We want a robot vacuum with a mop pad for people in flats with hard floors, low rugs and a lot of pet hair. They want the floor done while they're out, and they won't pick hair out of a machine with scissors every week. It doesn't need to map the rooms. Plan on 100,000 a year. It has to get under sofas with 80 mm beneath them, measure no more than 340 mm across apart from anything soft that gives way, and weigh under 2 kg so that anyone can carry it. It should hold 250 ml of dirt, about 0.1 kg, pull at least 0.8 kPa with the inlet blocked, wipe a strip at least 190 mm wide, and reach 25 mm past its own body for the dirt along skirting boards.

The electrical rating is 14.8 V and 16 W, with 1.8 hours on a charge at a pace of at least 0.25 m/s. It charges from our 19 V, 0.6 A adapter with the 5.5 x 2.1 mm plug, and must be full within 8 hours. It mustn't drive off a stair or shove furniture about, and it must stop when someone picks it up. A wheel dipping 12 mm into a gap isn't a pick-up, though. Bin, filter and pad have to come out without tools, and a child's finger mustn't reach the fan when the bin is out.

We're injection moulders. Our tools open straight, with side slides where we must, and the toolroom wants at least 3 degrees wherever two mould halves shut against each other. Assembly is by hand with screwdrivers, so build it from units that hold together on the bench.

---

**What the floor and the sofa ask for**

The 80 mm gap sets the height. I aim for 70 mm standing: a 62 mm body with 8 mm under it. At about 1.64 kg the weight is 16 N. The battery sits ahead of the axle, so that the front caster stays down; each driven wheel then carries about 5.8 N, and caster and pad share the rest.

The wheels must overcome rolling on a rug, say 0.1 x 16 = 1.6 N, and about 1 N of pad drag. That is 1.3 N a wheel, or 0.04 N m at a radius of 30 mm. I rate the drive at twice that, 0.08 N m.

Energy is tight. 14.8 V x 2 Ah = 29.6 Wh, and 29.6 / 16 = 1.85 hours.

**No roller, no turret**

A roller brush lifts more from carpet, but it winds up hair and needs another motor. The fan draws 0.65 A x 14.8 V = 9.6 W, which leaves about 6 W for everything else. I use a bare inlet, 62 x 11 mm, where 5 l/s gives 5,000,000 / 682 = 7.3 m/s. A rubber lip behind it wipes the floor, and two side brushes feed it.

A laser turret would add some 20 mm, and 90 mm doesn't pass under the sofa. The robot finds its way by bumper, infrared proximity and cliff sensors.

**Packing a 300 mm circle**

From front to rear come caster, battery, bin, fan and switch panel. The 2 x 2 pack of 18650 cells measures 69 x 38 x 38 mm. The main board lies flat above it, and the wheels stand beside the bin. A water tank would want the room of fan and charger, so the owner wets the pad.

The bin lifts out from above, under a lid held by two pairs of magnets. Its mouth faces the floor and its outlet faces the fan, so air takes no hoses.

**Wheels that follow the floor**

On fixed axles, a wheel over a dip would hang while caster and pad carry the robot. A vertical slide would need guides and a flexible drive. I hang each wheel on an arm that is also its gearbox, 60 mm from pivot to axle. It swings 22 degrees, which gives 20 mm of drop. A finger on the arm trips a switch only in the last 4 mm.

The spring has a rate of 0.39 N/mm and is stretched 17.5 mm with the arm up. With some coiled-in tension it pulls nearly 9 N, and 9 x 13 / 57 gives about 2 N at the wheel. Forward thrust tries to swing the arm down. It stays on its stop up to (5.8 - 2) x 57 / 50 = 4.3 N, against 0.08 / 0.03 = 2.7 N rated.

**Gears for wheels and brushes**

A worm would reach the ratio in one stage, but at roughly 40% efficiency it would draw almost twice the current of spur gears. Four spur stages give 28/12 x 34/14 x 44/14 x 44/14 = 56. The 5,300 rpm motor turns the wheel at 95 rpm, or 0.3 m/s. Its 9 mN m stall torque gives about 0.35 N m at 70% efficiency, four times the rating. At stall the axle gear's teeth carry 0.35 / 0.0132 = 27 N, roughly 35 MPa at the root, which acetal takes for the short time before the controller cuts the motor.

The steel axle runs in a standard 5 mm sintered bush and in the arm's cover. The arm is glass-filled PA6, since it carries wheel, motor and pivot.

The side brushes need about 0.018 N m: three tufts dragging 0.1 N each at 60 mm. Three stages give 30.5:1 and 164 rpm, with about 0.07 N m at stall. They share the wheels' motor pinion, second gear and third gear.

Hair winds round these brushes, and one held by a screw would need a screwdriver to clear it, which the brief doesn't allow. So each brush snaps on. A 5 mm square drives it, and a steel stud with a 4.2 mm head stands in the shaft's end. A rubber cuff in the brush, with a 3.2 mm hole, slips over that head. Stretched by 31%, rubber of 5 MPa presses on the head with about 1 MPa. The head has its full width over only 0.3 mm of height, or 4 mm2, which at a friction of 0.6 holds 2.4 N; if the whole cuff pressed on it, over 18 mm2, that would be 11 N. I expect the brush to come off between the two, while its three tufts drag only 0.3 N.

**A fan in 58 mm of height**

A 50 mm impeller at 15,000 rpm has a tip speed of 39 m/s. I estimate 1 kPa shut and 5 l/s at 0.6 kPa. A whole scroll round it would outgrow the body, so two half scrolls blow out sideways; the case is 54.4 mm high. The impeller is ABS moulded round a brass hub, because a press fit in ABS would creep or crack. Four bars leave gaps under 4 mm in front of it. Two rubber grommets carry the case.

**Knocks and edges**

The bumper slides 4 mm on two slotted tongues. Two sprung levers return it, and each works a microswitch. Ribs and pads stop it, so that a hard knock doesn't bend the tongues. A soft rubber band spares the furniture.

Three cliff sensors sit at a radius of 131 mm, one in front and one ahead of each wheel. The front one leads the caster roller by about 31 mm, which leaves 0.1 s at full speed.

Straight to the side the brushes don't reach a skirting board, so the controller works along it in strikes. It drives a front corner against the board, backs 20 mm, turns 46 degrees to run along it, and turns in again to strike 80 mm further on. The line through the last two strikes gives the board's direction. With the band on the board, the brush's axis is 31 mm from it, and bristles of 63 mm sweep 2 x sqrt(63 x 63 - 31 x 31) = 110 mm of its foot. For each strike the wheels run 20 + 74 + 80 + 74 + 20 = 268 mm, which takes 0.9 s at full speed and perhaps 1.5 s with the stops. A room with 16 m of board needs 200 strikes, or 5 minutes.

**Moulding for straight tools**

At 100,000 a year nearly every plastic piece is injection moulded: ABS for shells, acetal for gears and levers, PA6 for gear covers and brush drives. Shell walls are 2 mm. The ends of the rear wall, the snap hooks and the fan's outlets lean 3 degrees where mould halves shut there. Slides form the shell's grille, the bin's outlet and the bumper's slots. Hooks get their barbs from blades that reach through the plate beside them. Wheel frames, arms, brush cases and their covers are handed and need mirrored tools. Axles, pivot pins, brush studs and the caster stem are cold headed; foam is die-cut.

**Leads**

Most leads run to sockets along the main board's edges; the battery plugs in through the floor of its bay, and the charging socket feeds the charge board. Those to the wheels loop freely to the swinging arms, and the proximity lead bends with the bumper. The battery's leads have slack, so that the pack lifts out before it is unplugged. The rear rocker carries only a gate signal and cuts all five motors.

**Building and servicing it**

Inlet, cliff sensors, caster and fan go into the chassis first. Brush drives and wheel modules follow, each complete and tested on the bench, then boards, bumper and top shell with six screws. Battery, bin, lid, brushes and pad go on last. The owner lifts out bin and filter and pulls the pad off its hook-and-loop tape. A side brush pulls off by hand and snaps back on.

**Check against the brief**

- Height: met, 70 mm. Across: met, 304.5 mm over the rubber band.
- Mass: 1.64 kg is an estimate, to be weighed.
- Dirt: met by volume, about 250 ml up to the bin's cover. Less than half of that lies below the top of the inlet pipe; above it the dirt rests on the flap, so a full bin is to be tested. Suction: to be tested, 1 kPa estimated.
- Wiped width: met, a little over 200 mm of pile on a 216 mm pad. Edge reach: met only at the front corners, about 30 mm past the band; straight to the side the bristles end about 2 mm inside the body's line, so a straight pass along a skirting board misses the target. So the controller strikes the board with a front corner every 80 mm; whether that clears the dirt, and what time it costs, has to be tested before release.
- 14.8 V: met, four cells in series. 16 W: not shown, since the main rail's 1.1 A x 14.8 V makes 16.3 W; the currents must be measured, and the fan slowed if they stay above 16 W. 1.8 hours: open. 29.6 / 16.3 = 1.82 hours leaves 1% with a new pack, so an aged one falls short. The pack must change to 2.5 Ah cells of the same size, for 37 / 16.3 = 2.3 hours; they charge in 5 hours plus the taper.
- Pace: met at 14.8 V, 0.3 m/s; at 12 V, with the pack nearly empty, the load of a rug leaves 0.3 x (1 - 0.04 / 0.35) = 0.27 m/s. That is close to 0.25 on a guessed drag, so it has to be measured, and the gearing made faster if a rug drags more.
- Low rugs: climbing their edge is to be tested. The pad can't lift and wets what it crosses, so we must ask the buyer whether it may come off for rugs.
- Charging: met, 2 Ah / 0.5 A = 4 hours plus the taper.
- Stairs and furniture: sensors are in place; stopping distance and push are to be tested.
- Pick-up: met on paper; a 12 mm dip doesn't trip the switch, which acts after about 16 mm.
- Tool-free bin, filter and pad: met. Fan guard: gaps under 4 mm, to be tested with a finger probe.
- 3 degrees at shut-offs, and bench-built units: met.

Some weak spots stay open. The robot wanders, so it covers some floor twice. No cliff sensor looks behind the axle, so it may only back over floor that it has just crossed; the controller must be proved to keep to that, or a rear sensor added. The arms' covers lap into their cases without a rubber seal, and need one if trials find hair or dust in the gears. Hair can still wind round the caster's roller, and the caster is clipped from inside the body; it must be redesigned to pull out by hand. Hair can still wind round the side brushes. Their hold on rugs, and whether hair strips off without scissors once a brush is in the hand, are to be tested.

design.py (build123d, millimetres) builds the pieces and their assembly, and ends with product, the parts list, where each made piece names the folder of its shop programs. Its other words: bodies: what moves as one, the first standing still; joins: how the copies of a body hold; joints: a tree, each at 0 in the pose drawn; stops: copies that meet at the end of a range; couples: gears, screws, belts and cables; followers: pushed along until they touch; springs: their two ends; cables: drawn only; order: each copy with the way it comes from, and how far; show: about six seconds of the product at work; limbs: a latch, tab or flap that bends as part of its piece; yearly: how many are made in a year; spec: the ratings, loads, sizes and flows of such a product; drives: what moves each axis; tools: tool points with their payload. Part 1 of 4:

FILE: design.py
"""Round robot vacuum with two side brushes and a mop pad. It lies on its top: the underside is up, the front is -y, its left is -x."""

import functools
import math

from build123d import *


SIDES = {"Left": -1, "Right": 1}
DRAFT = 1.0
DEEP_DRAFT = 0.6
SHUT_OFF = 3  # lean of the edges along which a mould's halves shut on each other
WALL = 2.0
THIN = 1.6
BLEND, ROOT = 0.8, 0.5  # radius in the inside corners of walls, and at the roots of bosses and ribs
LEAD_IN = 0.3
PRESS = 0.05  # on diameter, knurled steel in plastic
SEAM = 0.25
GATE_ROOM, SPRUE_ROOM_D, CHASSIS_SPRUE = 0.6, 7, (0, 15)  # a neighbour leaves room for the stub of a gate or sprue

# Thread-forming screws: size, pilot hole, clearance hole, boss
BIG, BIG_PILOT, BIG_CLEAR, BIG_BOSS = 2.6, 2.05, 2.9, 6.0
SMALL, SMALL_PILOT, SMALL_CLEAR, SMALL_BOSS = 2.2, 1.75, 2.5, 5.2
TINY, TINY_PILOT, TINY_BOSS = 2, 1.6, 4.6

# Snap hooks of the mop carrier and the bin cover: 0.6 of catch at 1.2% strain; a return ramp lets each go at a pull of about 8 N
HOOK_W, HOOK_T, HOOK_L, HOOK_GAP, BARB, RETURN_RAMP = 8, 1.3, 9, 0.15, 0.6, 35
CATCH_L = HOOK_L - 0.1  # to the edge that it catches on

# Chassis
BODY_R = 150
UNDER = 62  # height of the underside
INSIDE = UNDER - WALL
FLAT_R, SLOPE_R = 123, 137
RIM_Z = 58
JOINT_Z = RIM_Z - WALL  # where the top shell's wall meets the chassis
LEDGE_R, LEDGE_Z = 143.5, 56.5
WALL_END_Y, WALL_FOOT_Y = -8, -10  # the ends of the rear wall lean by 3 degrees
SHELL_SCREWS = [(side * x, y) for x, y in ((47, -120), (126.5, -17), (62, 92)) for side in (-1, 1)]  # the rear pair
SCREW_WELL_D, POST_Z, MOUTH_BLEND = 6.2, 24, 0.6
WELL_X, WELL_STEP_X, WELL_FRONT, WELL_REAR, WELL_STEP_Y = (82.5, 117.3), 103, -44.5, 29.5, 15

# Inlet
PLATE_X, PLATE_Y, PLATE_CORNER = 67, (-44.5, -9), 16
PLATE_SEAT = 58.5
MOUTH_X, MOUTH_Y = 31, (-34.5, -23.5)
DUCT_WALL = 1.4
PLATE_SCREWS = [(-54, -13.5), (54, -13.5)]
SINK_D = 4.8
LIP_Y, LIP_X, LIP_WING, LIP_T, LIP_SLIT, LIP_TOP = -20.9, 33.6, (38.2, -29.5), 1.4, 1, 70.2  # it wipes the floor

# Battery: 2 x 2 cells of size 18650
PACK_L, PACK_W, PACK_X = 69, 37.6, 2.7
BAY_X, BAY_Y, BAY_FLOOR = (-39.5, 38), (-86.2, -47), 20.4
DOOR_X, DOOR_SCREW, DOOR_EAR_R = 42, (42.6, -69), 4.3
DOOR_TABS, DOOR_TAB_W = (-77, -57), 7
LABEL_X, LABEL_Y, LABEL_T = 28, (-82.5, -55.5), 0.2
FOAM_T, SQUEEZE = 3, 1  # soft polyurethane foam, about 5 kPa when squeezed by a third

# Caster
CASTER_AT, CASTER_WELL_R, CASTER_FLOOR = (0, -106), 18.5, 42
CASTER_R, CASTER_TRAIL, CASTER_TURN = 17.8, 6, 150
ROLLER_R, ROLLER_W, ROLLER_Z = 9.5, 13, 60.5
STEM_D, STEM_FOOT, STEM_SEAT, STEM_HEAD_Z, CLIP_GROOVE_D = 4, 23, 43, 49.4, 3.2  # a long greased bore lets it swivel on a slick floor
CLIP_T, CLIP_GROOVE_W, STEM_CLIP_Z = 0.6, 0.65, STEM_FOOT - 0.4

# Cliff sensors
CLIFF_R, CLIFF_ANGLES = 131, (-161.5, -90, -18.5)
CLIFF_L, CLIFF_W, CLIFF_SEAT, CLIFF_FACE = 23, 7.4, 49, 56
CLIFF_SCREW, CLIFF_FLANGE_W, CLIFF_FLANGE_T, CLIFF_WALL = 15.5, 9.2, 1.2, 1.1

# Top shell, lid and button
SHELL_CORNER, SHELL_NOSE_R = 5, 145
LID_R, LID_TAB_W, LID_TAB_L, LID_TAB_T, LID_PLAY = 72, 24, 2.2, 1.8, 0.3
SCOOP_AT, SCOOP_D, SCOOP_Z = (0, -74), 22, 7.5  # a fingertip gets under the lid's edge
MAGNETS, MAGNET_D, MAGNET_T = [(-17, -60), (17, -60)], 5, 2  # about 9 N at the lid's edge
BUTTON_AT, BUTTON_D, BUTTON_PEGS, PEG_D = (0, -97), 16, [(27, -100), (27, -94)], 2.5
BUTTON_ROOT, KEY_H, KEY_GAP, KEY_TRAVEL = BUTTON_PEGS[0][0] - BUTTON_AT[0] - 4, 5, 0.5, 0.3
PANEL_X, PANEL_Y, PANEL_Z, PANEL_T = 22, 143.5, (19, 41), 2.3
ROCKER_AT, ROCKER_HOLE, JACK_AT, JACK_D = (-9, 30), (19.2, 12.9), (13, 30), 8
GRILLE_X, GRILLE_Z, GRILLE_SLOT = (-61, -40, 40, 61), (20, 25, 30, 35, 40), (18, 2.4)

# Bumper
BUMPER_Y, BUMPER_END_Y, BUMPER_TOP, BUMPER_BRIM_R, BUMPER_LIP_R, BUMPER_TRAVEL = -2, -16, 60, 145, 140, 4
BAND_Z, BAND_PROUD, BAND_SUNK, BAND_END_Y = (47, 54.8), 2.5, 0.6, -38
TONGUE_AT, TONGUE_W, TONGUE_Z, TONGUE_T, SPIGOT_D = (59, -122), 11, 52, 2.1, 5.4
STOP_RIBS_X, STOP_PAD_X, STOP_PAD_W = (-92, -59, 0, 59, 92), 98, 1.6  # the outer ribs and the pads stand beside the levers' tips
GUIDE_X, GUIDE_Z, GUIDE_T = 139, LEDGE_Z - WALL - 0.15, 1.8
EYES_X, EYE_Z, EYE_WINDOW, MULLION = (-26, 0, 26), 46.2, (4.8, 2.4), 1.3
STRIP_L, STRIP_Z, STRIP_Y, STRIP_SCREWS = 70, (35.5, 54), -144.5, [(-14, 40.5), (14, 40.5)]

# Dust bin of 250 ml
BIN_X, BIN_Y, BIN_CORNER, BIN_RIM, BIN_FLOOR = 49, (-42, 40), 9, 7, 54.5
BIN_PLAY, BIN_FRONT_PLAY, PIPE_TOP, BIN_OUTLET_D = 0.5, 0.1, 30, 28  # the fan's seal presses the bin to the front of its well
GRIP_Y, GRIP_R, GRIP_Z, LUG_H = 10, 21, 26, 0.7  # the hollows leave 16 for a finger beside each tab of the cover
FILTER_W, FILTER_H, FILTER_T, FILTER_WALL, PLEATS, PLEAT_DEPTH = 74, 41.4, 15, 1.4, 24, 9.5  # 160 cm2: 0.3 m/s at 5 l/s
FILTER_EAR = 2.5  # put in back to front, the filter's ears land on the bin's guides and the cover doesn't shut
FLAP_T, FOLD_T, FOLD_GAP, FOLD_H, FLAP_OPEN = 0.8, 0.5, 1.2, 4, 60  # a thin fold is the flap's hinge: about 0.15 kPa opens it fully

# Mop
MOP_X, MOP_TONGUE_X, MOP_FRONT, MOP_SHOULDER, MOP_CENTRE, MOP_R = 109, 65, -10, 36, 15, 111
MOP_HOOKS = [((-94, 46.5), 180), ((94, 46.5), 0), ((0, 112), 90)]  # place and the way of the barb
MOP_TAB_W, MOP_TAB_Y = 24, 138  # a pull tab behind the pad
CARRIER_T, TAPE_T, BACKING_T, CLOTH_T = 1.6, 0.8, 1.0, 1.0
PILE_PITCH, PILE_D, PILE_H = 4.8, 3.0, 4.6

# Gears: (module, teeth), pressure angle 20 degrees; pinions are shifted out and wheels in
MOTOR_PINION = (0.5, 12)
FIRST_GEAR = ((0.5, 28), (0.5, 14))
SECOND_GEAR = ((0.5, 34), (0.5, 14))
THIRD_GEAR = ((0.5, 44), (0.6, 14))
AXLE_GEAR = (0.6, 44)
BRUSH_GEAR = (0.6, 48)
SHIFT, BACKLASH = 0.3, 0.1
GEAR_FACE, GEAR_L, GEAR_PIN_D, GEAR_PIN_L, GEAR_PLAY, WEB_POCKET = 3.5, 8.1, 2, 12, 0.2, 1.6
SPOKE_W, GATE_R = 1.6, 3.7  # a gear's gate lies on a spoke, outside the bosses that its hub runs against
# Heights in a gear case, from the motor's face
PIN_FOOT, GEAR_LOW, CASE_RIM, CASE_TOP = 2, 4.3, 13, 15
GEAR_HIGH = GEAR_LOW + GEAR_L


def toward(start, length, angle):
    return start[0] + length * math.cos(math.radians(angle)), start[1] + length * math.sin(math.radians(angle))


def tan(angle):
    return math.tan(math.radians(angle))


def train(stages, turn=0):
    """Centre, turn and speed of each shaft from the output back to the motor; a stage is (wheel, pinion, direction)."""
    shafts = [((0, 0), turn, 1)]
    for (module, wheel), (_, pinion), angle in stages:
        at, turn, speed = shafts[-1]
        shafts.append((toward(at, module * (wheel + pinion) / 2, angle), angle + 180 + ((angle - turn) * wheel + 180) / pinion, -speed * wheel / pinion))
    return shafts


# Wheel module; places on the arm are (y, z) from the axle
AXLE_Y, AXLE_Z, ARM_X = -11.5, 60, 100.5
WHEEL_R, TREAD_R, RIM_R, WHEEL_S, RIM_KEYS = 30, 27.8, 23, (-16.5, -1), 6
LUGS, LUG_TIP_W, LUG_ROOT_W = 30, 3, 4.2
BEAD, STRETCH = 0.6, 0.5  # the rim's middle bead, and how much smaller the tyre's bore is in radius
WHEEL_STAGES = [(AXLE_GEAR, THIRD_GEAR[1], 202), (THIRD_GEAR[0], SECOND_GEAR[1], 242), (SECOND_GEAR[0], FIRST_GEAR[1], 210), (FIRST_GEAR[0], MOTOR_PINION, 162)]
WHEEL_TRAIN = train(WHEEL_STAGES)  # 56 : 1
ARM_END_R, ARM_LOBE_R, SLEEVE_R, MOTOR_D, CAN_EDGE = 20, 15.3, 13.9, 24.4, 0.8
WHEEL_MOTOR_AT, WHEEL_MOTOR_L, WHEEL_MOTOR_TURN, WHEEL_MOTOR_HOLES = WHEEL_TRAIN[-1][0], 30.8, 90, 17
COVER_SCREWS = [toward((0, 0), 16.7, 70), toward((0, 0), 16.7, -70), toward(WHEEL_MOTOR_AT, 10.6, 165)]
PIVOT, PIVOT_D, PIVOT_L, BARREL_R, SWING = (-45.5, -39.5), 4, 41, 3.9, 22
PIVOT_HOLE, PIVOT_GRIP = 4.15, 39
HORN_L, HORN_W, HORN_T, EYE_D = 13.2, 6, 3, 2.4
HORN_EYE = toward(PIVOT, HORN_L, -90 + SWING / 2)
FINGER_L, FINGER_R, FINGER_S = 10.2, 1.2, 3  # a rib beside the horn that presses the drop switch
BUSH_BORE, BUSH_D, BUSH_S, BUSH_FLANGE, BUSH_PRESS = 5, 8, (-4.5, 3.5), (10, 1), 0.08  # standard sintered bush 5 x 8 x 8
AXLE_D, AXLE_HEX, AXLE_END, AXLE_TIP_D, AXLE_COLLAR = BUSH_BORE - 0.06, 4.2, -11.5, 3, (3.7, 4.9)  # 0.05 of play when plated
FRAME_X, FRAME_Y, FRAME_WALL, FRAME_ROOF, FRAME_SEAT, HOOD_Y, HOOD_Z = (80, 119.2), (-66, 34), 1.8, 14, 52, 23, 6.8
FRAME_CORNER, FRAME_SCREWS, SPRING_POST_Y = 4, [(76, -22), (76, 22), (110, 39)], 0
DROP_SWITCH_AT = (100.5, -49.6)
BARREL_S, PIVOT_BORE = (FRAME_X[0] + FRAME_WALL + 0.5 - ARM_X, FRAME_X[1] - FRAME_WALL - 0.5 - ARM_X), 4.1
SPRING_X = ARM_X + CASE_RIM - HORN_T / 2

# Side brushes; places on the drive are (x, y) from the right brush's axis
BRUSH_AT, BRUSH_TURNS = (84.5, -89), {-1: 71, 1: 19}
DISH, DISH_BLEND = [(18, 56.8), (24, 57.5), (31, UNDER)], 6
DISH_SLOPE = math.degrees(math.atan2(DISH[2][1] - DISH[1][1], DISH[2][0] - DISH[1][0]))
HUB_R, HUB_Z, CORE_D, SQUARE = 10.4, (56, 63), 10, 5
STAR_R, STAR_W, STAR_T, BRISTLE_R, BRISTLE_RISE, BRISTLE_Z, TUFT_ROOT = 24.5, 7, 3.6, 64, 13, 58.9, (17, 2)
NOTCH_R, BLOCK_R = 8, 15.5  # each arm is a thin neck from a notch in the hub to the block that holds its tuft
BRUSH_STAGES = [(BRUSH_GEAR, THIRD_GEAR[1], 225), (THIRD_GEAR[0], SECOND_GEAR[1], 170), (SECOND_GEAR[0], MOTOR_PINION, 80)]
BRUSH_TRAIN = train(BRUSH_STAGES)  # 30.5 : 1
DECK_Z = 35
BRUSH_MOTOR_AT, BRUSH_MOTOR_L, BRUSH_MOTOR_TURN, BRUSH_MOTOR_HOLES = BRUSH_TRAIN[-1][0], 12.3, 170, 16
BRUSH_SCREWS = [(23, 12), (-21, 19), (-40, -19)]
BRUSH_COVER_SCREWS, BRUSH_COVER_BOSS = [(-15, 12), (5, -18.5)], 5  # they shut the drive as a unit: one inside its wall, one outside
SHAFT_D, STUB_D, NECK_TOP, SHAFT_TOP = 7, 5, 20, 24.2
STUD_L, STUD_NECK_D, STUD_HEAD = 6, 3, (4.2, 1.2)  # a headed pin in the shaft's end
CUFF_Z, CUFF_D = (60.2, 61.6), 3.2  # the brush's rubber cuff, which snaps over that head

# Bumper levers, on the brush drives
LEVER_PIVOT, LEVER_TAIL, LEVER_TIP_R, LEVER_T, LEVER_LIFT, LEVER_SWING = (-12.5, -23.5), (-13, -12.5), 3, 3, 1.5, 9.2
LEVER_TIP = (11.5, BUMPER_Y - math.sqrt((BODY_R - WALL - LEVER_TIP_R) ** 2 - (BRUSH_AT[0] + 11.5) ** 2) - BRUSH_AT[1])
LEVER_ANCHOR, BUMP_SWITCH_AT, SWITCH_LIFT = (8.5, 8.5), (6.5, -11.1), 1

# Subminiature microswitch, held by a peg and a screw; it trips when the tip of its leaf has gone about 2 mm, and is pressed by 2.7 to 3
SWITCH_SIZE, SWITCH_HOLES, SWITCH_HOLE_D, SWITCH_PITCH = (12.8, 6.5, 5.8), [(-3.25, 1.5), (3.25, 1.5)], 2.1, 5.08
LEAF_HINGE, LEAF_SWING, LEAF_PRESSED = (-5.65, -3.75), 15, 13

# Fan; places are (x, -z) from its axis, heights run rearward from its inlet
FAN_Z, FAN_SEAL_T, FAN_SQUEEZE = 32, 5, 1.5
BIN_BACK = BIN_Y[1] - (FAN_Z - BIN_RIM) * tan(DRAFT)
FAN_Y = BIN_BACK + FAN_SEAL_T - FAN_SQUEEZE
SNOUT_R, SNOUT_L, FAN_SPLIT, FAN_BACK, INLET_D, FAN_WALL = 21, 4, 5.6, 26, 24, 1.4
IMPELLER_R, IMPELLER_BACK, BLADES, SHROUD_SLOPE, BLADE_H = 25, 20, 7, 19, 7.5  # at 15000 rpm about 1 kPa when shut, and 5 l/s at 0.6 kPa for 5 W
VOLUTE_X, VOLUTE_Y, VOLUTE_R, OUTLET_W, OUTLET_X = 34.8, IMPELLER_R + 0.8, 24.8, 20, 38
GUARD_BARS, GUARD_PITCH, GUARD_W = 4, 5, 1.3  # with the bin out, they keep fingers from the impeller
IMPELLER_T, HUB_L = 1.3, 5.5
INSERT_D, INSERT_GROOVE_D, INSERT_S, INSERT_PRESS = 4.5, 3.9, (IMPELLER_BACK - HUB_L - 0.5, IMPELLER_BACK + IMPELLER_T + 0.5), 0.02  # the impeller's brass hub
FAN_SCREWS = [(30.5, 21.5), (-30.5, -21.5)]
FAN_FEET_X, FAN_FOOT_S, GROMMET_H = 24, 37, 5
FAN_MOTOR_D, FAN_MOTOR_L, FAN_MOTOR_HOLES, FAN_SHAFT_D = 27.7, 38, 16, 2.3

# Boards
BOARD_T = 1.6
MAIN_X, MAIN_Y, MAIN_Z, MAIN_HOLE = 62, (-114, -51), 14, SMALL_CLEAR
MAIN_SCREWS = [(x, y) for x in (-26, 26) for y in (-80, -55)]
BATTERY_SOCKET = (-35.2, -72.5)  # JST XH, 5 poles
CHARGE_AT, CHARGE_SIZE, CHARGE_Z, CHARGE_SCREWS = (88, 74), (34, 44), 52, [(-12, -17), (12, 17)]
ENCODER_R, ENCODER_TAB, ENCODER_HOLE, TERMINAL_R, TERMINAL_HOLE = 12, 23, 7.5, 9.3, 1.8
CLIFF_BOARD = (-12.6, 18.6)
# JST sockets: y along the main board's sides, x on the charge board's rear and front edge. On the main board like plugs have like pins:
# GH 2 for switches, GH 4 for cliff sensors, PH 2 for brushes, PH 4 for the charger, PH 5 for wheels, PH 6 for the proximity board, XH 2 for the fan
PLUG_PITCH = {"GH": 1.25, "PH": 2, "XH": 2.5}
SIDE_SOCKETS = {"wheel": -58.5, "fan": -69.3, "charge": -72, "switch": -77.1, "drop": -84.2, "brush": -91.3, "bump": -98.4, "cliff": -106.8}
CHARGE_SOCKETS, STRIP_SOCKET, SOCKET_RISE = (-8, 3), (-24, 39.5), 2.4
CRADLE_AT, CRADLE_W, CRADLE_NOTCH, CRADLE_Z = (74.5, -9), 10.2, 6.8, (6, 11)  # forked ribs that carry the long leads past the wheels


def slab(x0, x1, y0, y1, corner=0.0):
    """A rectangle between its edges."""
    with BuildSketch() as sketch:
        with Locations(((x0 + x1) / 2, (y0 + y1) / 2)):
            RectangleRounded(abs(x1 - x0), abs(y1 - y0), corner) if corner else Rectangle(abs(x1 - x0), abs(y1 - y0))
    return sketch.sketch


def patch(at, length, width, corner=0.0):
    """A rectangle about its middle."""
    return slab(at[0] - length / 2, at[0] + length / 2, at[1] - width / 2, at[1] + width / 2, corner)


def figure(points):
    """A polygon; a third number rounds that corner."""
    with BuildSketch() as sketch:
        Polygon(*[p[:2] for p in points], align=None)
        for x, y, radius in (p for p in points if len(p) > 2):
            fillet(sketch.vertices().sort_by_distance((x, y, 0))[0], radius)
    return sketch.sketch


def belt(circles, grow=0.0):
    """The outline that a band takes round circles (centre, radius), listed anticlockwise."""
    circles = [(at, r + grow) for at, r in circles]
    pairs = list(zip(circles, circles[1:] + circles[:1]))
    normals = [math.degrees(math.atan2(b[1] - a[1], b[0] - a[0]) - math.acos((ra - rb) / math.dist(a, b))) for (a, ra), (b, rb) in pairs]
    with BuildSketch() as sketch:
        with BuildLine():
            for k, ((a, ra), (b, rb)) in enumerate(pairs):
                CenterArc(a, ra, normals[k - 1], (normals[k] - normals[k - 1]) % 360)
                Line(toward(a, ra, normals[k]), toward(b, rb, normals[k]))
        make_face()
    return sketch.sketch


def pull(outline, z0, z1, draft=0.0, mode=Mode.ADD, plane=Plane.XY, places=((0, 0),), angles=(0,), blend=0.0):
    """Extrudes an outline from z0 to z1, at each place and angle; it narrows toward z1 by its draft, and blend rounds the edges there."""
    solid = extrude(outline, abs(z1 - z0), dir=(0, 0, 1), mode=Mode.PRIVATE).solid()
    if draft:
        solid = solid.draft(solid.faces().sort_by(Axis.Z)[1:-1], Plane.XY, draft)
    if blend:
        solid = solid.fillet(blend, solid.edges().group_by(Axis.Z)[-1])
    solid = solid if z1 > z0 else solid.mirror(Plane.XY)
    add([plane.location * Pos(*at, z0) * Rot(0, 0, angle) * solid for at in places for angle in angles], mode=mode)


def turn(profile, places=((0, 0),), mode=Mode.ADD, plane=Plane.XY):
    """Revolves a profile of (radius, height) about each place."""
    solid = revolve(Plane.XZ * figure(profile), Axis.Z, mode=Mode.PRIVATE)
    add([plane.location * Pos(*at) * solid for at in places], mode=mode)


def posts(places, d, z0, z1, draft=DRAFT, mode=Mode.ADD, plane=Plane.XY, tip=0.0, blend=0.0, root=0.0):
    """Round posts of diameter d at z0 that narrow toward z1; tip chamfers that end or blend rounds it, and root rounds them into a floor at z0."""
    r, way, flare = d / 2 - abs(z1 - z0) * tan(draft), math.copysign(1, z1 - z0), d / 2 + root + 0.1
    foot = [(0, z0 - 0.3 * way), (flare, z0 - 0.3 * way), (flare, z0), (d / 2, z0, root)] if root else [(0, z0), (d / 2, z0)]
    end = [(r, z1 - tip * way), (r - tip, z1)] if tip else [(r, z1, blend) if blend else (r, z1)]
    turn([*foot, *end, (0, z1)], places, mode, plane)


def holes(places, d, z0, z1, draft=0.0, lead=LEAD_IN, plane=Plane.XY, mode=Mode.SUBTRACT, blend=0.0):
    """Holes from their mouth at z0, which has a lead-in, to z1; blend rounds the corner of their floor."""
    mouth = [(d / 2 + lead, z0), (d / 2, z0 + math.copysign(lead, z1 - z0))] if lead else [(d / 2, z0)]
    corner = (d / 2 - abs(z1 - z0) * tan(draft), z1)
    turn([(0, z0), *mouth, (*corner, blend) if blend else corner, (0, z1)], places, mode, plane)


def roots(part, z):
    """The edges in which what stands on the flat face at that height meets it."""
    floors = part.faces().filter_by(Plane.XY).filter_by_position(Axis.Z, z - 0.001, z + 0.001)
    return [edge for floor in floors for wire in floor.inner_wires() for edge in wire.edges()]


def within(part, x=(-BODY_R, BODY_R), y=(-BODY_R, BODY_R), z=(-BODY_R, BODY_R)):
    """The edges that lie wholly between those bounds."""
    return part.edges().filter_by(lambda edge: all(low - 0.001 < v < high + 0.001 for t in (0, 0.5, 1) for v, (low, high) in zip(edge @ t, (x, y, z))))


def both(places, origin=(0, 0)):
    """Places of the right side, measured from origin, and their mirror images."""
    return [(side * (origin[0] + x), origin[1] + y) for x, y in places for side in (-1, 1)]


def shifted(places, origin):
    return [(origin[0] + x, origin[1] + y) for x, y in places]


CREST_L = HOOK_L + (HOOK_GAP + BARB - 0.1) / tan(RETURN_RAMP)
BARB_LINE = [(0.1, HOOK_L), (HOOK_GAP + BARB, CREST_L)]


def hook_taper():
    """A hook and the mould's blade beside it narrow together."""
    pull(patch((0, 0), 10, HOOK_W + 2 * THIN * tan(SHUT_OFF)), -THIN, CREST_L + 2.4, SHUT_OFF, Mode.INTERSECT)


def snap_hook():
    """It stands on z = 0 and catches toward +x."""
    with BuildPart() as hook:
        pull(figure([(-HOOK_T, 0), (0, 0), *BARB_LINE, (HOOK_GAP + BARB - 0.02, CREST_L + 0.6), (0, CREST_L + 2.4), (-1.1, CREST_L + 2.4)]), -HOOK_W, HOOK_W, plane=Plane.XZ)
        hook_taper()
    return hook.part


def hook_window():
    """The way through the plate for the mould's blade that forms the barb."""
    with BuildPart() as window:
        back = HOOK_GAP + BARB + (CREST_L + THIN) * tan(SHUT_OFF)
        pull(figure([(0, -THIN), (back, -THIN), *BARB_LINE[::-1], (0, 0)]), -HOOK_W, HOOK_W, plane=Plane.XZ)
        hook_taper()
    return window.part


def teeth(gear):
    """Involute teeth, the first on +x."""
    module, count = gear
    shift, pitch = SHIFT if count < 17 else -SHIFT, module * count / 2
    base, root, tip = pitch * math.cos(math.radians(20)), pitch + (shift - 1.25) * module, pitch + (shift + (0.85 if count < 17 else 1)) * module
    involute = lambda r: math.sqrt(max((r / base) ** 2 - 1, 0)) - math.acos(min(base / r, 1))
    half = lambda r: math.degrees((module * (math.pi / 2 + 2 * shift * tan(20)) - BACKLASH / 2) / (2 * pitch) + involute(pitch) - involute(r))
    start = max(root, base)
    flank = [start, (start + tip) / 2, tip]
    spot = lambda r, way, k: toward((0, 0), r, k * 360 / count + way * half(r))
    edges = []
    for k in range(count):
        rising, falling = [spot(r, -1, k) for r in flank], [spot(r, 1, k) for r in flank[::-1]]
        gap = [falling[-1], *([spot(root, 1, k), spot(root, -1, k + 1)] if root < start else []), spot(start, -1, k + 1)]
        edges += [Edge.make_three_point_arc(*rising), Edge.make_line(rising[-1], falling[0]), Edge.make_three_point_arc(*falling), *map(Edge.make_line, gap, gap[1:])]
    return Face(Wire(edges))


REARWARD = Plane(origin=(0, 0, 0), x_dir=(1, 0, 0), z_dir=(0, 1, 0))  # its places are (x, -z), its height is y
CLIFF_PLANES = [Plane(origin=(*toward((0, 0), CLIFF_R, a), 0), x_dir=(*toward((0, 0), 1, a + (90 if a > -120 else -90)), 0), z_dir=(0, 0, 1)) for a in CLIFF_ANGLES]
MOP_HOOK_PLANES = [Plane(origin=(*at, UNDER), x_dir=(*toward((0, 0), 1, way), 0), z_dir=(0, 0, -1)) for at, way in MOP_HOOKS]
BIN_HOOK_PLANES = [Plane(origin=(side * (BIN_X + LUG_H + 0.05), GRIP_Y, BIN_RIM), x_dir=(-side, 0, 0), z_dir=(0, 0, 1)) for side in (-1, 1)]
FAN_FEET = both([(FAN_FEET_X, FAN_Y + FAN_FOOT_S)])
CLIFF_SCREWS = [tuple(plane.from_local_coords((CLIFF_SCREW, 0)))[:2] for plane in CLIFF_PLANES]


# ---------------------------------------------------------------- Body


def underside(sunk=0.0):
    """The chassis' outer line from the middle to the rim, or one that much below it."""
    slope = [(FLAT_R, UNDER - sunk), (SLOPE_R, RIM_Z - sunk)] if sunk else [(FLAT_R, UNDER, 20), (SLOPE_R, RIM_Z, 10)]
    return [(0, UNDER - sunk), *slope, (BODY_R, RIM_Z - sunk)]


def mouth_edges(part, places, reach):
    """The edges in the underside's skin that lie within reach of those places."""
    skin = revolve(Plane.XZ * figure(underside() + underside(WALL)[::-1]), Axis.Z, mode=Mode.PRIVATE).faces().filter_by(lambda face: face.normal_at().Z > 0.5)
    near = lambda edge: any(all(math.dist(tuple(edge @ t)[:2], at) < reach for t in (0, 0.5, 1)) for at in places)
    return part.edges().filter_by(near).filter_by(lambda edge: any(face.distance_to(edge @ 0.5) < 0.001 for face in skin))


def plate_outline(grow=0.0):
    x, front, rear = PLATE_X + grow, PLATE_Y[0] - grow, PLATE_Y[1] + grow
    return figure([(-x, front, PLATE_CORNER + grow), (x, front, PLATE_CORNER + grow), (x, rear, 3 + grow), (-x, rear, 3 + grow)])


def mouth_outline(grow=0.0):
    return slab(-MOUTH_X - grow, MOUTH_X + grow, MOUTH_Y[0] - grow, MOUTH_Y[1] + grow, 0.6 + grow)


def door_outline(grow=0.0):
    return slab(-DOOR_X - grow, DOOR_X + grow, BAY_Y[0] + SEAM - grow, BAY_Y[1] - SEAM + grow, 2 + grow)


def bay_outline(grow=0.0):
    return slab(BAY_X[0] - grow, BAY_X[1] + grow, BAY_Y[0] - grow, BAY_Y[1] + grow, 2 + grow)


def hook_way(grow=0.0):
    """A mop hook's way through the floor, with room behind it to bend."""
    return slab(-HOOK_T - BARB - 0.3 - grow, HOOK_GAP + 0.1 + grow, -HOOK_W / 2 - SEAM - grow, HOOK_W / 2 + SEAM + grow)


def dishes(mode):
    turn([(0, DISH[0][1]), (*DISH[0], 10), (*DISH[1], 10), toward(DISH[2], 2, DISH_SLOPE), (0, UNDER + 2)], both([BRUSH_AT]), mode)


@functools.cache
def chassis_pockets():
    """All else that is sunk into the underside."""
    with BuildPart() as pockets:
        pull(plate_outline(SEAM), UNDER + 1, PLATE_SEAT)
        pull(door_outline(SEAM), UNDER + 1, INSIDE)
        posts([DOOR_SCREW], 2 * (DOOR_EAR_R + SEAM), UNDER + 1, PLATE_SEAT)
        pull(patch((0, PLATE_Y[1]), SPRUE_ROOM_D, 2 * (SEAM + GATE_ROOM), 0.5), UNDER + 1, INSIDE)  # under the mop, for the inlet plate's gate
        pull(bay_outline(), INSIDE, BAY_FLOOR, DEEP_DRAFT, blend=BLEND)
        for y in BAY_Y:  # ribs that keep the pack off its plug
            pull(patch((PACK_X - PACK_L / 2 - 1.3, y), 2, 8), BAY_FLOOR, INSIDE - 8, DEEP_DRAFT, Mode.SUBTRACT)
        pull(slab(-DOOR_X - SEAM, BAY_X[0] + 1, -DOOR_TAB_W / 2 - SEAM, DOOR_TAB_W / 2 + SEAM), INSIDE, INSIDE - 2.5, places=[(0, y) for y in DOOR_TABS])
        posts(PLATE_SCREWS + [DOOR_SCREW], SMALL_PILOT, INSIDE, PLATE_SEAT - 6, 0)
        turn([(0, STEM_SEAT), (4, STEM_SEAT), (4.2, CASTER_FLOOR, ROOT), (CASTER_WELL_R - 0.35, CASTER_FLOOR, BLEND), (CASTER_WELL_R, UNDER + 1), (0, UNDER + 1)], [CASTER_AT])
        posts(SHELL_SCREWS, SCREW_WELL_D, UNDER + 1, POST_Z + WALL, DEEP_DRAFT)
        posts(FAN_FEET, 5.6, UNDER + 1, FAN_Z + 7.5, DEEP_DRAFT)
        for plane in MOP_HOOK_PLANES:
            pull(hook_way(), -1, CATCH_L, DEEP_DRAFT, plane=plane)
    return pockets.part


def make_chassis():
    brush_bosses, tongues = both(BRUSH_SCREWS, BRUSH_AT), both([TONGUE_AT])
    frame_bosses, charge_bosses = both(FRAME_SCREWS), shifted(CHARGE_SCREWS, CHARGE_AT)
    tongue_seat, fan_seat = TONGUE_Z + TONGUE_T / 2 + 0.15, FAN_Z + GROMMET_H / 2
    with BuildPart() as chassis:
        # Backs of the dishes, recesses and wells
        turn([(0, DISH[0][1] - WALL), *[(r + 0.5, z - WALL) for r, z in DISH], (DISH[2][0] + 1.5, UNDER), (0, UNDER)], both([BRUSH_AT]))
        posts([(0, 0)], 2 * SLOPE_R, 0, UNDER, 0, Mode.INTERSECT)
        pull(plate_outline(SEAM + WALL), UNDER, PLATE_SEAT - WALL, DRAFT)
        pull(door_outline(SEAM + WALL), UNDER, INSIDE - WALL)
        posts([DOOR_SCREW], 2 * (DOOR_EAR_R + WALL), UNDER, PLATE_SEAT - THIN)
        pull(bay_outline(WALL - 0.1), INSIDE, BAY_FLOOR - WALL, DEEP_DRAFT, blend=BLEND + THIN)
        fillet(within(chassis, y=(BAY_Y[1], BAY_Y[1] + WALL), z=(PLATE_SEAT - WALL, PLATE_SEAT - WALL)).filter_by(Axis.X).filter_by(lambda edge: edge.is_interior), BLEND)
        posts([CASTER_AT], 2 * (CASTER_WELL_R + THIN), INSIDE, CASTER_FLOOR - WALL, blend=BLEND + THIN, root=BLEND)
        with BuildPart():  # bosses for the units and ribs of the rear deck
            posts([CASTER_AT], STEM_D + 4.4, CASTER_FLOOR, STEM_FOOT)
            posts(PLATE_SCREWS, SMALL_BOSS, INSIDE, PLATE_SEAT - 7.2)
            posts([DOOR_SCREW], SMALL_BOSS + 2, INSIDE, PLATE_SEAT - 7.2)
            posts(MAIN_SCREWS, SMALL_BOSS, BAY_FLOOR, MAIN_Z)
            posts(FAN_FEET, 8.6, UNDER, fan_seat, DEEP_DRAFT)
            posts(FAN_FEET, 4.6, fan_seat, fan_seat - GROMMET_H + 0.4, DEEP_DRAFT, tip=LEAD_IN)
            posts(frame_bosses, BIG_BOSS, UNDER, FRAME_SEAT)
            posts(brush_bosses, BIG_BOSS, UNDER, DECK_Z + CASE_TOP)
            posts(charge_bosses, SMALL_BOSS, UNDER, CHARGE_Z)
            posts(SHELL_SCREWS, SCREW_WELL_D + 3, UNDER, POST_Z, DEEP_DRAFT)
            for plane in MOP_HOOK_PLANES:
                pull(hook_way(1.3), 0, CATCH_L, DEEP_DRAFT, plane=plane)
            pull(slab(-0.65, 0.65, 46, 114), UNDER, INSIDE - 4, DRAFT, places=both([(42, 0)]))
            pull(patch((0, 0), CRADLE_W, 2.3), UNDER, CRADLE_Z[0], DEEP_DRAFT, places=both([CRADLE_AT]))
            pull(patch((0, 0), CRADLE_NOTCH, 4), *CRADLE_Z, DEEP_DRAFT, Mode.SUBTRACT, places=both([CRADLE_AT]))
        with BuildPart():  # spigots and runners for the bumper's tongues, collars of the cliff sensors
            pull(patch((0, 0), 10.6, THIN), UNDER, tongue_seat, DRAFT, places=both([(0, 0), (0, 4.4)], TONGUE_AT))
            posts(tongues, SPIGOT_D + 0.15, UNDER, TONGUE_Z - TONGUE_T / 2 - 0.15, DEEP_DRAFT, tip=LEAD_IN)
            pull(patch((0, CASTER_AT[1] - CASTER_WELL_R - 0.5), 16, 3), UNDER, CLIFF_SEAT + 0.5, DEEP_DRAFT)  # web between the caster's well and the front collar
            for plane in CLIFF_PLANES:
                pull(patch((0, 0), CLIFF_L + 3, CLIFF_W + 3, 3.5), UNDER, CLIFF_SEAT, DEEP_DRAFT, plane=plane)
                pull(belt([((CLIFF_L / 2 + 1, 0), 1.3), ((CLIFF_SCREW, 0), SMALL_BOSS / 2)]), UNDER, CLIFF_SEAT, DEEP_DRAFT, plane=plane)
        # The floor itself, into which all these run out, and the lip that locates the top shell
        turn([(0, 0), *underside(0.7), (BODY_R, 0)], mode=Mode.INTERSECT)
        with BuildPart():
            turn(underside() + underside(WALL)[::-1])
            lip = figure([(BODY_R - 3.7, JOINT_Z + 1), (BODY_R - 2.2, JOINT_Z + 1), (BODY_R - 2.2, JOINT_Z - 2), (BODY_R - 2.7, JOINT_Z - 3), (BODY_R - 3.7, JOINT_Z - 3)])
            revolve(Plane.XZ * lip, Axis.Z, 180)
        dishes(Mode.SUBTRACT)
        fillet(mouth_edges(chassis, both([BRUSH_AT]), DISH[2][0] + 1), DISH_BLEND)
        # Behind the bumper the rim steps down to a narrower ledge
        with BuildSketch(Plane.XY.offset(UNDER)):
            add(figure([(-160, -160), (160, -160), (160, WALL_END_Y - 5), (SLOPE_R, WALL_END_Y + 6), (-SLOPE_R, WALL_END_Y + 6), (-160, WALL_END_Y - 5)]))
            Circle(SLOPE_R + 0.5, mode=Mode.SUBTRACT)
        extrude(amount=JOINT_Z - 0.3 - UNDER, mode=Mode.SUBTRACT)
        ledge = figure([(SLOPE_R - 2, LEDGE_Z - WALL), (LEDGE_R, LEDGE_Z - WALL), (LEDGE_R, LEDGE_Z), (SLOPE_R, LEDGE_Z), (SLOPE_R - 2, LEDGE_Z + 0.2)])
        revolve(Plane.XZ.rotated((0, 0, 183)) * ledge, Axis.Z, 174)
        add(chassis_pockets(), mode=Mode.SUBTRACT)
        with BuildPart(mode=Mode.SUBTRACT):  # openings
            well = [(WELL_X[0], WELL_FRONT), (WELL_X[1], WELL_FRONT), (WELL_X[1], WELL_STEP_Y), (WELL_STEP_X, WELL_STEP_Y), (WELL_STEP_X, WELL_REAR), (WELL_X[0], WELL_REAR)]
            for side in (-1, 1):
                pull(figure([(side * x, y, 0.6) for x, y in well]), INSIDE - 1, UNDER + 1)
            posts(both([BRUSH_AT]), 2 * HUB_R + 2, LEDGE_Z - 3, UNDER, 0)
            pull(mouth_outline(DUCT_WALL + 0.3), PLATE_SEAT - 3, UNDER)
            pull(patch(BATTERY_SOCKET, 7.4, 18, 1), BAY_FLOOR - 3, BAY_FLOOR + 1)
            pull(slab(-DOOR_X - 4, -DOOR_X - SEAM, -DOOR_TAB_W / 2 - SEAM, DOOR_TAB_W / 2 + SEAM), INSIDE - 3, INSIDE, places=[(0, y) for y in DOOR_TABS])
            for plane in CLIFF_PLANES:
                pull(patch((0, 0), CLIFF_L + 0.2, CLIFF_W + 0.2, 2.3), CLIFF_SEAT - 1, UNDER + 1, DEEP_DRAFT, plane=plane)
            posts(SHELL_SCREWS, BIG_CLEAR, POST_Z, POST_Z + WALL, 0)
        fillet(mouth_edges(chassis, SHELL_SCREWS, SCREW_WELL_D) + mouth_edges(chassis, [tuple(plane.origin)[:2] for plane in CLIFF_PLANES], CLIFF_L / 2 + 1), MOUTH_BLEND)
        with BuildPart(mode=Mode.SUBTRACT):  # the caster's bearing and the pilot holes
            holes([CASTER_AT], STEM_D + 0.2, STEM_SEAT, STEM_FOOT, mode=Mode.ADD)
            holes(CLIFF_SCREWS, SMALL_PILOT, CLIFF_SEAT, CLIFF_SEAT + 7, mode=Mode.ADD)
            holes(frame_bosses, BIG_PILOT, FRAME_SEAT, INSIDE + 0.3, mode=Mode.ADD)
            for at, depth in zip(BRUSH_SCREWS, (6.8, 8.4, 10.3)):  # each ends under the skin, two of them under the dish
                holes(both([at], BRUSH_AT), BIG_PILOT, DECK_Z + CASE_TOP, DECK_Z + CASE_TOP + depth, mode=Mode.ADD)
            holes(charge_bosses, SMALL_PILOT, CHARGE_Z, CHARGE_Z + 6.5, mode=Mode.ADD)
            holes(MAIN_SCREWS, SMALL_PILOT, MAIN_Z, BAY_FLOOR - 1, mode=Mode.ADD)
            holes(FAN_FEET, SMALL_PILOT, fan_seat - GROMMET_H + 0.4, FAN_Z + 6, DEEP_DRAFT, mode=Mode.ADD)
            holes(tongues, SMALL_PILOT, TONGUE_Z - TONGUE_T / 2 - 0.15, LEDGE_Z + 0.6, mode=Mode.ADD)
    return chassis.part


def bin_outline(grow=0.0):
    return slab(-BIN_X - grow, BIN_X + grow, BIN_Y[0] - grow, BIN_Y[1] + grow, BIN_CORNER + grow)


def shell_line(sunk=0.0):
    """The top shell's outer line, or one that much inside it."""
    r = lambda z: BODY_R - (JOINT_Z - z) * tan(DEEP_DRAFT) - sunk
    return [(0, sunk), (r(sunk), sunk, SHELL_CORNER - 1.25 * sunk), (r(JOINT_Z), JOINT_Z), (0, JOINT_Z)]


def bin_well(grow, mode):
    """The well that takes the bin, with a finger hollow at each side."""
    pull(bin_outline(BIN_PLAY + (BIN_RIM - WALL) * tan(DRAFT) + grow), WALL, BIN_FLOOR + 0.9 * grow, DRAFT, mode, places=[(0, BIN_PLAY - BIN_FRONT_PLAY)], blend=BLEND + 0.9 * grow)
    posts(both([(BIN_X, GRIP_Y)]), 2 * (GRIP_R + grow), WALL, GRIP_Z + grow, 3, mode, blend=BLEND + grow)


def open_front(mode):
    """The room before the ends of the rear wall."""
    pull(slab(-180, 180, -180, WALL_FOOT_Y + (JOINT_Z + 1 - WALL) * tan(SHUT_OFF)), JOINT_Z + 1, WALL, SHUT_OFF, mode)


def snout_window(mode):
    """The way for the fan's snout through the well's rear wall."""
    pull(slab(-SNOUT_R - 3, SNOUT_R + 3, BIN_Y[1] - 2, BIN_Y[1] + 8), JOINT_Z + 1, FAN_Z - SNOUT_R - 1.5, SHUT_OFF, mode, blend=BLEND)


def shell_pockets(mode):
    """All that is sunk into the top."""
    rim, relief = LID_R + LEAD_IN, WALL + 0.3  # the recess' round corner is sunk, so that the lid lies flat
    turn([(0, -1), (rim, -1), (rim, relief, BLEND), (rim - 1.8, relief), (rim - 3.3, WALL), (0, WALL)], mode=mode)
    posts([SCOOP_AT], SCOOP_D, -1, SCOOP_Z, 3, mode, tip=2)
    bin_well(0, mode)
    posts([(0, 0)], SPRUE_ROOM_D, BIN_FLOOR, BIN_FLOOR + GATE_ROOM, 60, mode)  # under the bin's sprue
    posts(MAGNETS, MAGNET_D + 4, WALL, WALL + MAGNET_T, DRAFT, mode)
    posts(MAGNETS, MAGNET_D + 0.2, WALL + MAGNET_T, WALL + 2 * MAGNET_T, 0, mode)


def make_top_shell():
    with BuildPart() as shell:
        turn(shell_line())
        turn(shell_line(WALL), mode=Mode.SUBTRACT)
        # The bumper takes the place of the front wall
        with BuildSketch(Plane.XY.offset(-1)):
            add(slab(-160, 160, -160, WALL_FOOT_Y))
            Circle(SHELL_NOSE_R - 0.5, mode=Mode.SUBTRACT)
        extrude(amount=WALL + 2, mode=Mode.SUBTRACT)
        open_front(Mode.SUBTRACT)
        posts([(0, 0)], 2 * (LID_R + WALL + LEAD_IN), WALL, 2 * WALL, 0, root=BLEND)
        bin_well(WALL, Mode.ADD)
        fillet(roots(shell, 2 * WALL), BLEND)
        fillet(within(shell, z=(GRIP_Z + WALL, GRIP_Z + WALL), x=(-BIN_X - 2 * WALL, BIN_X + 2 * WALL)).filter_by(Axis.Y), BLEND)
        posts([SCOOP_AT], SCOOP_D + 2 * WALL - 0.3, WALL, SCOOP_Z + WALL, 3, tip=3, root=BLEND)
        fillet(within(shell, (-SCOOP_D, SCOOP_D), (SCOOP_AT[1], SCOOP_AT[1] + SCOOP_D), (2 * WALL, 2 * WALL)).sort_by(Axis.Y)[-1], BLEND)
        posts(MAGNETS, MAGNET_D + 7, 2 * WALL, WALL + MAGNET_T + 1.2, root=BLEND)
        posts(MAGNETS, MAGNET_D + 3.4, WALL + MAGNET_T + 1.2, WALL + 2 * MAGNET_T + 1.2, root=ROOT)
        posts(SHELL_SCREWS, BIG_BOSS + 0.6, WALL, POST_Z, DEEP_DRAFT, root=ROOT)
        pull(patch((0, 0), 1.2, 14), 1, 9, DEEP_DRAFT, places=SHELL_SCREWS)
        posts(BUTTON_PEGS, PEG_D, 1, WALL + 3, 0, tip=LEAD_IN)
        # Ribs that the bumper's lip meets at the end of its travel, so that a knock doesn't bend the tongues
        for x in STOP_RIBS_X:
            front = BUMPER_Y + BUMPER_TRAVEL - math.sqrt(BUMPER_LIP_R**2 - (abs(x) + 0.7) ** 2) + 0.05
            pull(slab(x - 0.7, x + 0.7, front, front + 12), 1, 5.5, DRAFT)
        # Niche that keeps the switch and the charging socket inside the body's circle
        with BuildPart():
            pull(slab(-PANEL_X - WALL, PANEL_X + WALL, PANEL_Y - PANEL_T, BODY_R + 3), 1, PANEL_Z[1] + WALL, DEEP_DRAFT)
            turn(shell_line(1.5), mode=Mode.INTERSECT)
        niche = within(shell, (-PANEL_X - WALL, PANEL_X + WALL), (PANEL_Y - PANEL_T, BODY_R), (WALL, PANEL_Z[1] + WALL))
        fillet(niche.filter_by(lambda edge: edge.is_interior), ROOT)
        pull(slab(-PANEL_X, PANEL_X, -PANEL_Z[1], 5, 2), BODY_R + 1, PANEL_Y, DRAFT, Mode.SUBTRACT, REARWARD, blend=BLEND)
        pull(patch((ROCKER_AT[0], -ROCKER_AT[1]), *ROCKER_HOLE), PANEL_Y - 4, BODY_R, 0, Mode.SUBTRACT, REARWARD)
        holes([(JACK_AT[0], -JACK_AT[1])], JACK_D + 0.2, PANEL_Y, PANEL_Y - 4, plane=REARWARD)
        pull(patch((0, 0), *GRILLE_SLOT, 0.8), BODY_R, 125, DEEP_DRAFT, Mode.SUBTRACT, REARWARD, [(x, -z) for x in GRILLE_X for z in GRILLE_Z])
        shell_pockets(Mode.SUBTRACT)
        # Ways for the inlet's seal, the fan's snout, the lid's tab and the button
        pull(mouth_outline(DUCT_WALL + 4.4), BIN_FLOOR - 0.01, JOINT_Z + 1, 0, Mode.SUBTRACT)
        snout_window(Mode.SUBTRACT)
        pull(slab(-LID_TAB_W / 2 - SEAM, LID_TAB_W / 2 + SEAM, LID_R - 15, LID_R + 5), WALL - LID_PLAY, 2 * WALL + 1, 0, Mode.SUBTRACT)
        holes([BUTTON_AT], BUTTON_D + 0.6, WALL, 0)
        holes(SHELL_SCREWS, BIG_PILOT + 0.05, POST_Z, 4, DEEP_DRAFT)
    return shell.part


def lid_ramp():
    """What is taken off the lid's tab to slope it."""
    with BuildPart() as ramp:
        pull(figure([(LID_R + LEAD_IN, WALL), (LID_R + 3, WALL), (LID_R + 3, WALL + 1)]), -LID_TAB_W / 2 - 1, LID_TAB_W / 2 + 1, plane=Plane.YZ)
    return ramp.part


def make_lid():
    with BuildPart() as lid:
        posts([(0, 0)], 2 * LID_R, WALL, 0, 0, tip=0.4)
        posts(MAGNETS, MAGNET_D + 3.2, WALL, WALL + MAGNET_T)
        holes(MAGNETS, MAGNET_D + 0.2, WALL + MAGNET_T, WALL)
        # The tab catches behind the edge that the lid tilts on, and its ramp leads it under the shell
        pull(slab(-LID_TAB_W / 2, LID_TAB_W / 2, LID_R - 8, LID_R + LID_TAB_L, 1), WALL, WALL + LID_TAB_T)
        add(lid_ramp(), mode=Mode.SUBTRACT)
        # Ribs that hold the bin down on its seal
        for y in (-29, 15):
            pull(patch((0, y), 70, 1.2), WALL, BIN_RIM - THIN, DRAFT)
    return lid.part


def make_button():
    """A clear key on a spring arm; the lamps under it shine through."""
    r, arm_end = BUTTON_D / 2, BUTTON_PEGS[0][0] - BUTTON_AT[0]
    with BuildPart() as button:
        turn([(0, 0.3), (r, 0.3, 0.5), (r, WALL), (r + 1, WALL), (r + 1, WALL + 1.2), (r - 1.3, WALL + 1.2), (r - 1.3, 1.8), (0, 1.8)])
        posts([(0, 0)], 3, 1.8, MAIN_Z - BOARD_T - KEY_H - KEY_GAP)
        pull(slab(r, arm_end, -2, 2), WALL, WALL + 1.2)
        pull(patch((arm_end, 0), 6, 12, 2), WALL, WALL + 2.4)
        holes([(x - BUTTON_AT[0], y - BUTTON_AT[1]) for x, y in BUTTON_PEGS], PEG_D + 0.2, WALL, WALL + 2.4)
    return button.part


def band_line(r0, grow=0.0):
    """The black band's section from radius r0 outward."""
    low, high, r1 = BAND_Z[0] - grow, BAND_Z[1] + grow, BODY_R + BAND_PROUD
    return [(r0, low + 0.15), (BODY_R, low), (r1, low + 0.1, 0.5), (r1, high - 0.5, 0.6), (BODY_R, high), (r0, high - 0.15)]


def tongue_slot(x):
    """It clears its spigot at the sides; its ends stop the bumper."""
    y, play = TONGUE_AT[1] - BUMPER_Y, 0.25
    return belt([((x, y - BUMPER_TRAVEL + play), SPIGOT_D / 2), ((x, y - play), SPIGOT_D / 2)], play + 0.02)

def make_bumper():
    """Drawn about the centre of its own arc."""
    inner, tongue_y = BODY_R - WALL, TONGUE_AT[1] - BUMPER_Y
    with BuildPart() as bumper:
        brim = [(BODY_R - 1.5, BUMPER_TOP), (BUMPER_BRIM_R, BUMPER_TOP - 0.3), (BUMPER_BRIM_R, BUMPER_TOP - 1.6), (inner, BUMPER_TOP - 2.2)]
        turn([(BUMPER_LIP_R, 2.6), (BODY_R, 3.4, 3), (BODY_R, BUMPER_TOP, 1.2), *brim, (inner, 5.9), (inner - 0.7, 5.2), (BUMPER_LIP_R, 4.5)])
        pull(slab(-160, 160, BUMPER_END_Y - BUMPER_Y, 160), 0, UNDER, 0, Mode.SUBTRACT)
        with BuildPart(mode=Mode.SUBTRACT):  # groove for the band
            turn(band_line(BODY_R - BAND_SUNK, 0.1))
            pull(slab(-160, 160, BAND_END_Y - BUMPER_Y + 0.2, 160), 0, UNDER, 0, Mode.SUBTRACT)
        with BuildPart():  # slotted tongues, bosses for the sensor strip, baffles between its emitters and receivers
            for x, _ in both([TONGUE_AT]):
                pull(patch((x, -TONGUE_Z), TONGUE_W + 0.5, TONGUE_T + 0.4), -142, tongue_y + SPIGOT_D / 2 + 2.6, DEEP_DRAFT, plane=REARWARD)
                pull(tongue_slot(x), TONGUE_Z - 3, TONGUE_Z + 3, 0, Mode.SUBTRACT)
            posts([(x, -z) for x, z in STRIP_SCREWS], SMALL_BOSS, -BODY_R, STRIP_Y - BUMPER_Y, plane=REARWARD)
            pull(patch((-0.15, -EYE_Z), MULLION, EYE_WINDOW[1] + 3), -BODY_R, STRIP_Y - BUMPER_Y - 0.4, DRAFT, plane=REARWARD, places=[(x, 0) for x in EYES_X])
            posts([(0, 0)], 2 * BODY_R - 2, 0, UNDER, 0, Mode.INTERSECT)
        with BuildPart():  # pads that meet the chassis' ledge before a knock from the side bottoms a switch
            pull(slab(-STOP_PAD_W / 2, STOP_PAD_W / 2, -BUMPER_TOP + 1, -GUIDE_Z), -115, -100, DEEP_DRAFT, plane=REARWARD, places=both([(STOP_PAD_X, 0)]))
            posts([(0, -BUMPER_Y - BUMPER_TRAVEL)], 2 * LEDGE_R + 0.1, 0, UNDER, 0, Mode.SUBTRACT)
            # Guides at both ends slide on the ledge, so that a high knock doesn't cock the bumper
            for side in (-1, 1):
                pull(slab(side * (GUIDE_X - 0.5), side * BODY_R, -GUIDE_Z - 0.1, -GUIDE_Z + GUIDE_T + 0.6), -56, BUMPER_END_Y - BUMPER_Y, DEEP_DRAFT, plane=REARWARD)
            posts([(0, 0)], 2 * BODY_R - 2, 0, UNDER, 0, Mode.INTERSECT)
        holes([(x, -z) for x, z in STRIP_SCREWS], SMALL_PILOT, STRIP_Y - BUMPER_Y, STRIP_Y - BUMPER_Y - 5.6, plane=REARWARD)
        for way in (-1, 1):  # slits for the proximity sensors, in the shelter of the band's edge
            pull(patch((way * (EYE_WINDOW[0] + MULLION) / 2 - 0.15, -EYE_Z), *EYE_WINDOW, 0.6), -140, -BODY_R - 1, DRAFT, Mode.SUBTRACT, REARWARD, [(x, 0) for x in EYES_X])
    return bumper.part


def make_band():
    """A soft rubber buffer that spares the furniture."""
    with BuildPart() as band:
        turn(band_line(BODY_R - BAND_SUNK))
        pull(slab(-160, 160, BAND_END_Y - BUMPER_Y, 160), 0, UNDER, 0, Mode.SUBTRACT)
    return band.part


def make_battery_door():
    with BuildPart() as door:
        pull(door_outline(), INSIDE, UNDER)
        for z in (UNDER, PLATE_SEAT):
            posts([DOOR_SCREW], 2 * DOOR_EAR_R - 0.1, INSIDE, z)
        for y in DOOR_TABS:
            pull(slab(-DOOR_X - 2.5, -DOOR_X + 3, y - DOOR_TAB_W / 2, y + DOOR_TAB_W / 2), INSIDE, INSIDE - THIN)
        holes([DOOR_SCREW], SINK_D, UNDER, INSIDE, lead=0)
        holes([DOOR_SCREW], SMALL_CLEAR, INSIDE, PLATE_SEAT, lead=0)
    return door.part


def make_label():
    with BuildPart() as label:
        pull(slab(-LABEL_X, LABEL_X, *LABEL_Y, 0.5), 0, LABEL_T)
    return label.part


LIP_SLANT = math.degrees(math.atan2(LIP_WING[1] - LIP_Y, LIP_WING[0] - LIP_X))


def lip_outline(inward, outward):
    """A band along the inlet lip: the blade behind the mouth and its two wings."""
    edge = lambda off: [toward(LIP_WING, off, LIP_SLANT + 90), (LIP_X + off * tan(-LIP_SLANT / 2), LIP_Y + off)]
    line = lambda off: edge(off) + [(-x, y) for x, y in edge(off)[::-1]]
    return figure(line(outward) + line(-inward)[::-1])


def make_inlet_plate():
    with BuildPart() as plate:
        pull(plate_outline(), UNDER, PLATE_SEAT, DRAFT)
        pull(plate_outline(-1.3), PLATE_SEAT, INSIDE, 0, Mode.SUBTRACT)
        posts(PLATE_SCREWS, 7.6, INSIDE, PLATE_SEAT)
        pull(mouth_outline(DUCT_WALL), INSIDE, BIN_FLOOR + 0.4, DRAFT)
        pull(mouth_outline(), UNDER, BIN_FLOOR, DRAFT, Mode.SUBTRACT)
        pull(lip_outline(LIP_T / 2, LIP_T / 2), INSIDE, UNDER, 0, Mode.SUBTRACT)
        holes(PLATE_SCREWS, SINK_D, UNDER, INSIDE, lead=0)
        holes(PLATE_SCREWS, SMALL_CLEAR, INSIDE, PLATE_SEAT, lead=0)
    return plate.part


def make_inlet_lip():
    with BuildPart() as lip:
        pull(lip_outline(LIP_T / 2, 4), PLATE_SEAT, INSIDE)  # its foot is trapped under the plate
        pull(lip_outline(LIP_T / 2, LIP_T / 2), INSIDE, LIP_TOP, 1.5)
        for side in (-1, 1):  # slits at the corners let the blade fold back
            pull(patch((0, 0), LIP_SLIT + 0.3, 4), LIP_TOP, UNDER, DRAFT, Mode.SUBTRACT, places=[(side * LIP_X, LIP_Y)], angles=[side * LIP_SLANT / 2])
    return lip.part


def make_cliff_window():
    """A cup of black polycarbonate that passes infrared."""
    foot = CLIFF_SEAT - CLIFF_FLANGE_T
    with BuildPart() as window:
        pull(slab(*CLIFF_BOARD, -CLIFF_FLANGE_W / 2, CLIFF_FLANGE_W / 2, 2.5), foot, CLIFF_SEAT)
        pull(patch((0, 0), CLIFF_L, CLIFF_W, 2.2), CLIFF_SEAT, CLIFF_FACE, DEEP_DRAFT)
        pull(patch((0, 0), CLIFF_L - 2 * CLIFF_WALL, CLIFF_W - 2 * CLIFF_WALL, 1.1), foot, CLIFF_FACE - CLIFF_WALL, DEEP_DRAFT, Mode.SUBTRACT)
        holes([(CLIFF_SCREW, 0)], SMALL_CLEAR, foot, CLIFF_SEAT, lead=0)
    return window.part


def make_cliff_baffle():
    """Black foam that fills the cup's section between emitter and receiver."""
    with BuildPart() as baffle:
        pull(slab(-CLIFF_W / 2 + CLIFF_WALL, CLIFF_W / 2 - CLIFF_WALL, CLIFF_SEAT - CLIFF_FLANGE_T, CLIFF_FACE - CLIFF_WALL), 0, FOAM_T)
    return baffle.part


# ---------------------------------------------------------------- Mop


def mop_outline(grow=0.0):
    r, tongue, front, shoulder = MOP_R + grow, MOP_TONGUE_X + grow, MOP_FRONT - grow, MOP_SHOULDER - grow
    tip = math.sqrt(r**2 - (shoulder - MOP_CENTRE) ** 2)
    with BuildSketch() as sketch:
        with BuildLine():
            Polyline((-tip, shoulder), (-tongue, shoulder), (-tongue, front), (tongue, front), (tongue, shoulder), (tip, shoulder))
            ThreePointArc((tip, shoulder), (0, MOP_CENTRE + r), (-tip, shoulder))
        make_face()
        fillet(sketch.vertices(), 4)
    return sketch.sketch


def make_mop_carrier():
    with BuildPart() as carrier:
        pull(mop_outline(-3.5), UNDER, UNDER + CARRIER_T)
        pull(slab(-MOP_TAB_W / 2, MOP_TAB_W / 2, MOP_CENTRE + MOP_R - 10, MOP_TAB_Y, 5), UNDER, UNDER + CARRIER_T)
        add([plane.location * snap_hook() for plane in MOP_HOOK_PLANES])
        add([plane.location * hook_window() for plane in MOP_HOOK_PLANES], mode=Mode.SUBTRACT)
        holes([CHASSIS_SPRUE], SPRUE_ROOM_D, UNDER + CARRIER_T, UNDER, DRAFT, 0)
    return carrier.part


def make_mop_tape():
    with BuildPart() as tape:
        pull(patch((0, 0), 110, 25), 0, TAPE_T)
    return tape.part


def make_mop_backing():
    with BuildPart() as backing:
        pull(mop_outline(-1), 0, BACKING_T)
    return backing.part


def make_mop_pile():
    """Chenille cloth with a bound edge; its fingers lean every way."""
    field, rows = mop_outline(-3.2).face(), range(int((MOP_CENTRE + MOP_R - MOP_FRONT) / (PILE_PITCH * 0.866)) + 1)
    row_y = lambda row: MOP_FRONT + 3.6 + row * PILE_PITCH * 0.866
    grid = [((k + row % 2 / 2) * PILE_PITCH, row_y(row)) for row in rows for k in range(-24, 24)]
    roots = [at for at in grid if field.is_inside((*at, 0))]
    with BuildPart() as finger:
        with BuildSketch(Plane.XY.offset(-0.5)):
            RegularPolygon(PILE_D / 2, 5)
        extrude(amount=PILE_H + 0.5, taper=4)
    with BuildPart() as pile:
        pull(mop_outline(), 0, CLOTH_T + 1)
        chamfer(pile.edges().group_by(Axis.Z)[-1], 0.8)
        pull(mop_outline(), 0, -BACKING_T)
        pull(mop_outline(-1), 0, -BACKING_T, 0, Mode.SUBTRACT)
        pull(patch((0, 0), 2 * MOP_X, 0.2), CLOTH_T + 1, CLOTH_T + 0.8, 0, Mode.SUBTRACT, places=[(0, row_y(row + 0.5)) for row in rows[:-2]])  # seams between the rows
        add([Pos(*at, CLOTH_T + 0.3) * Rot(0, 0, k * k * 47) * Rot(0, 4 + k * 7 % 12, 0) * finger.solid() for k, at in enumerate(roots)], clean=False)
    return pile.part
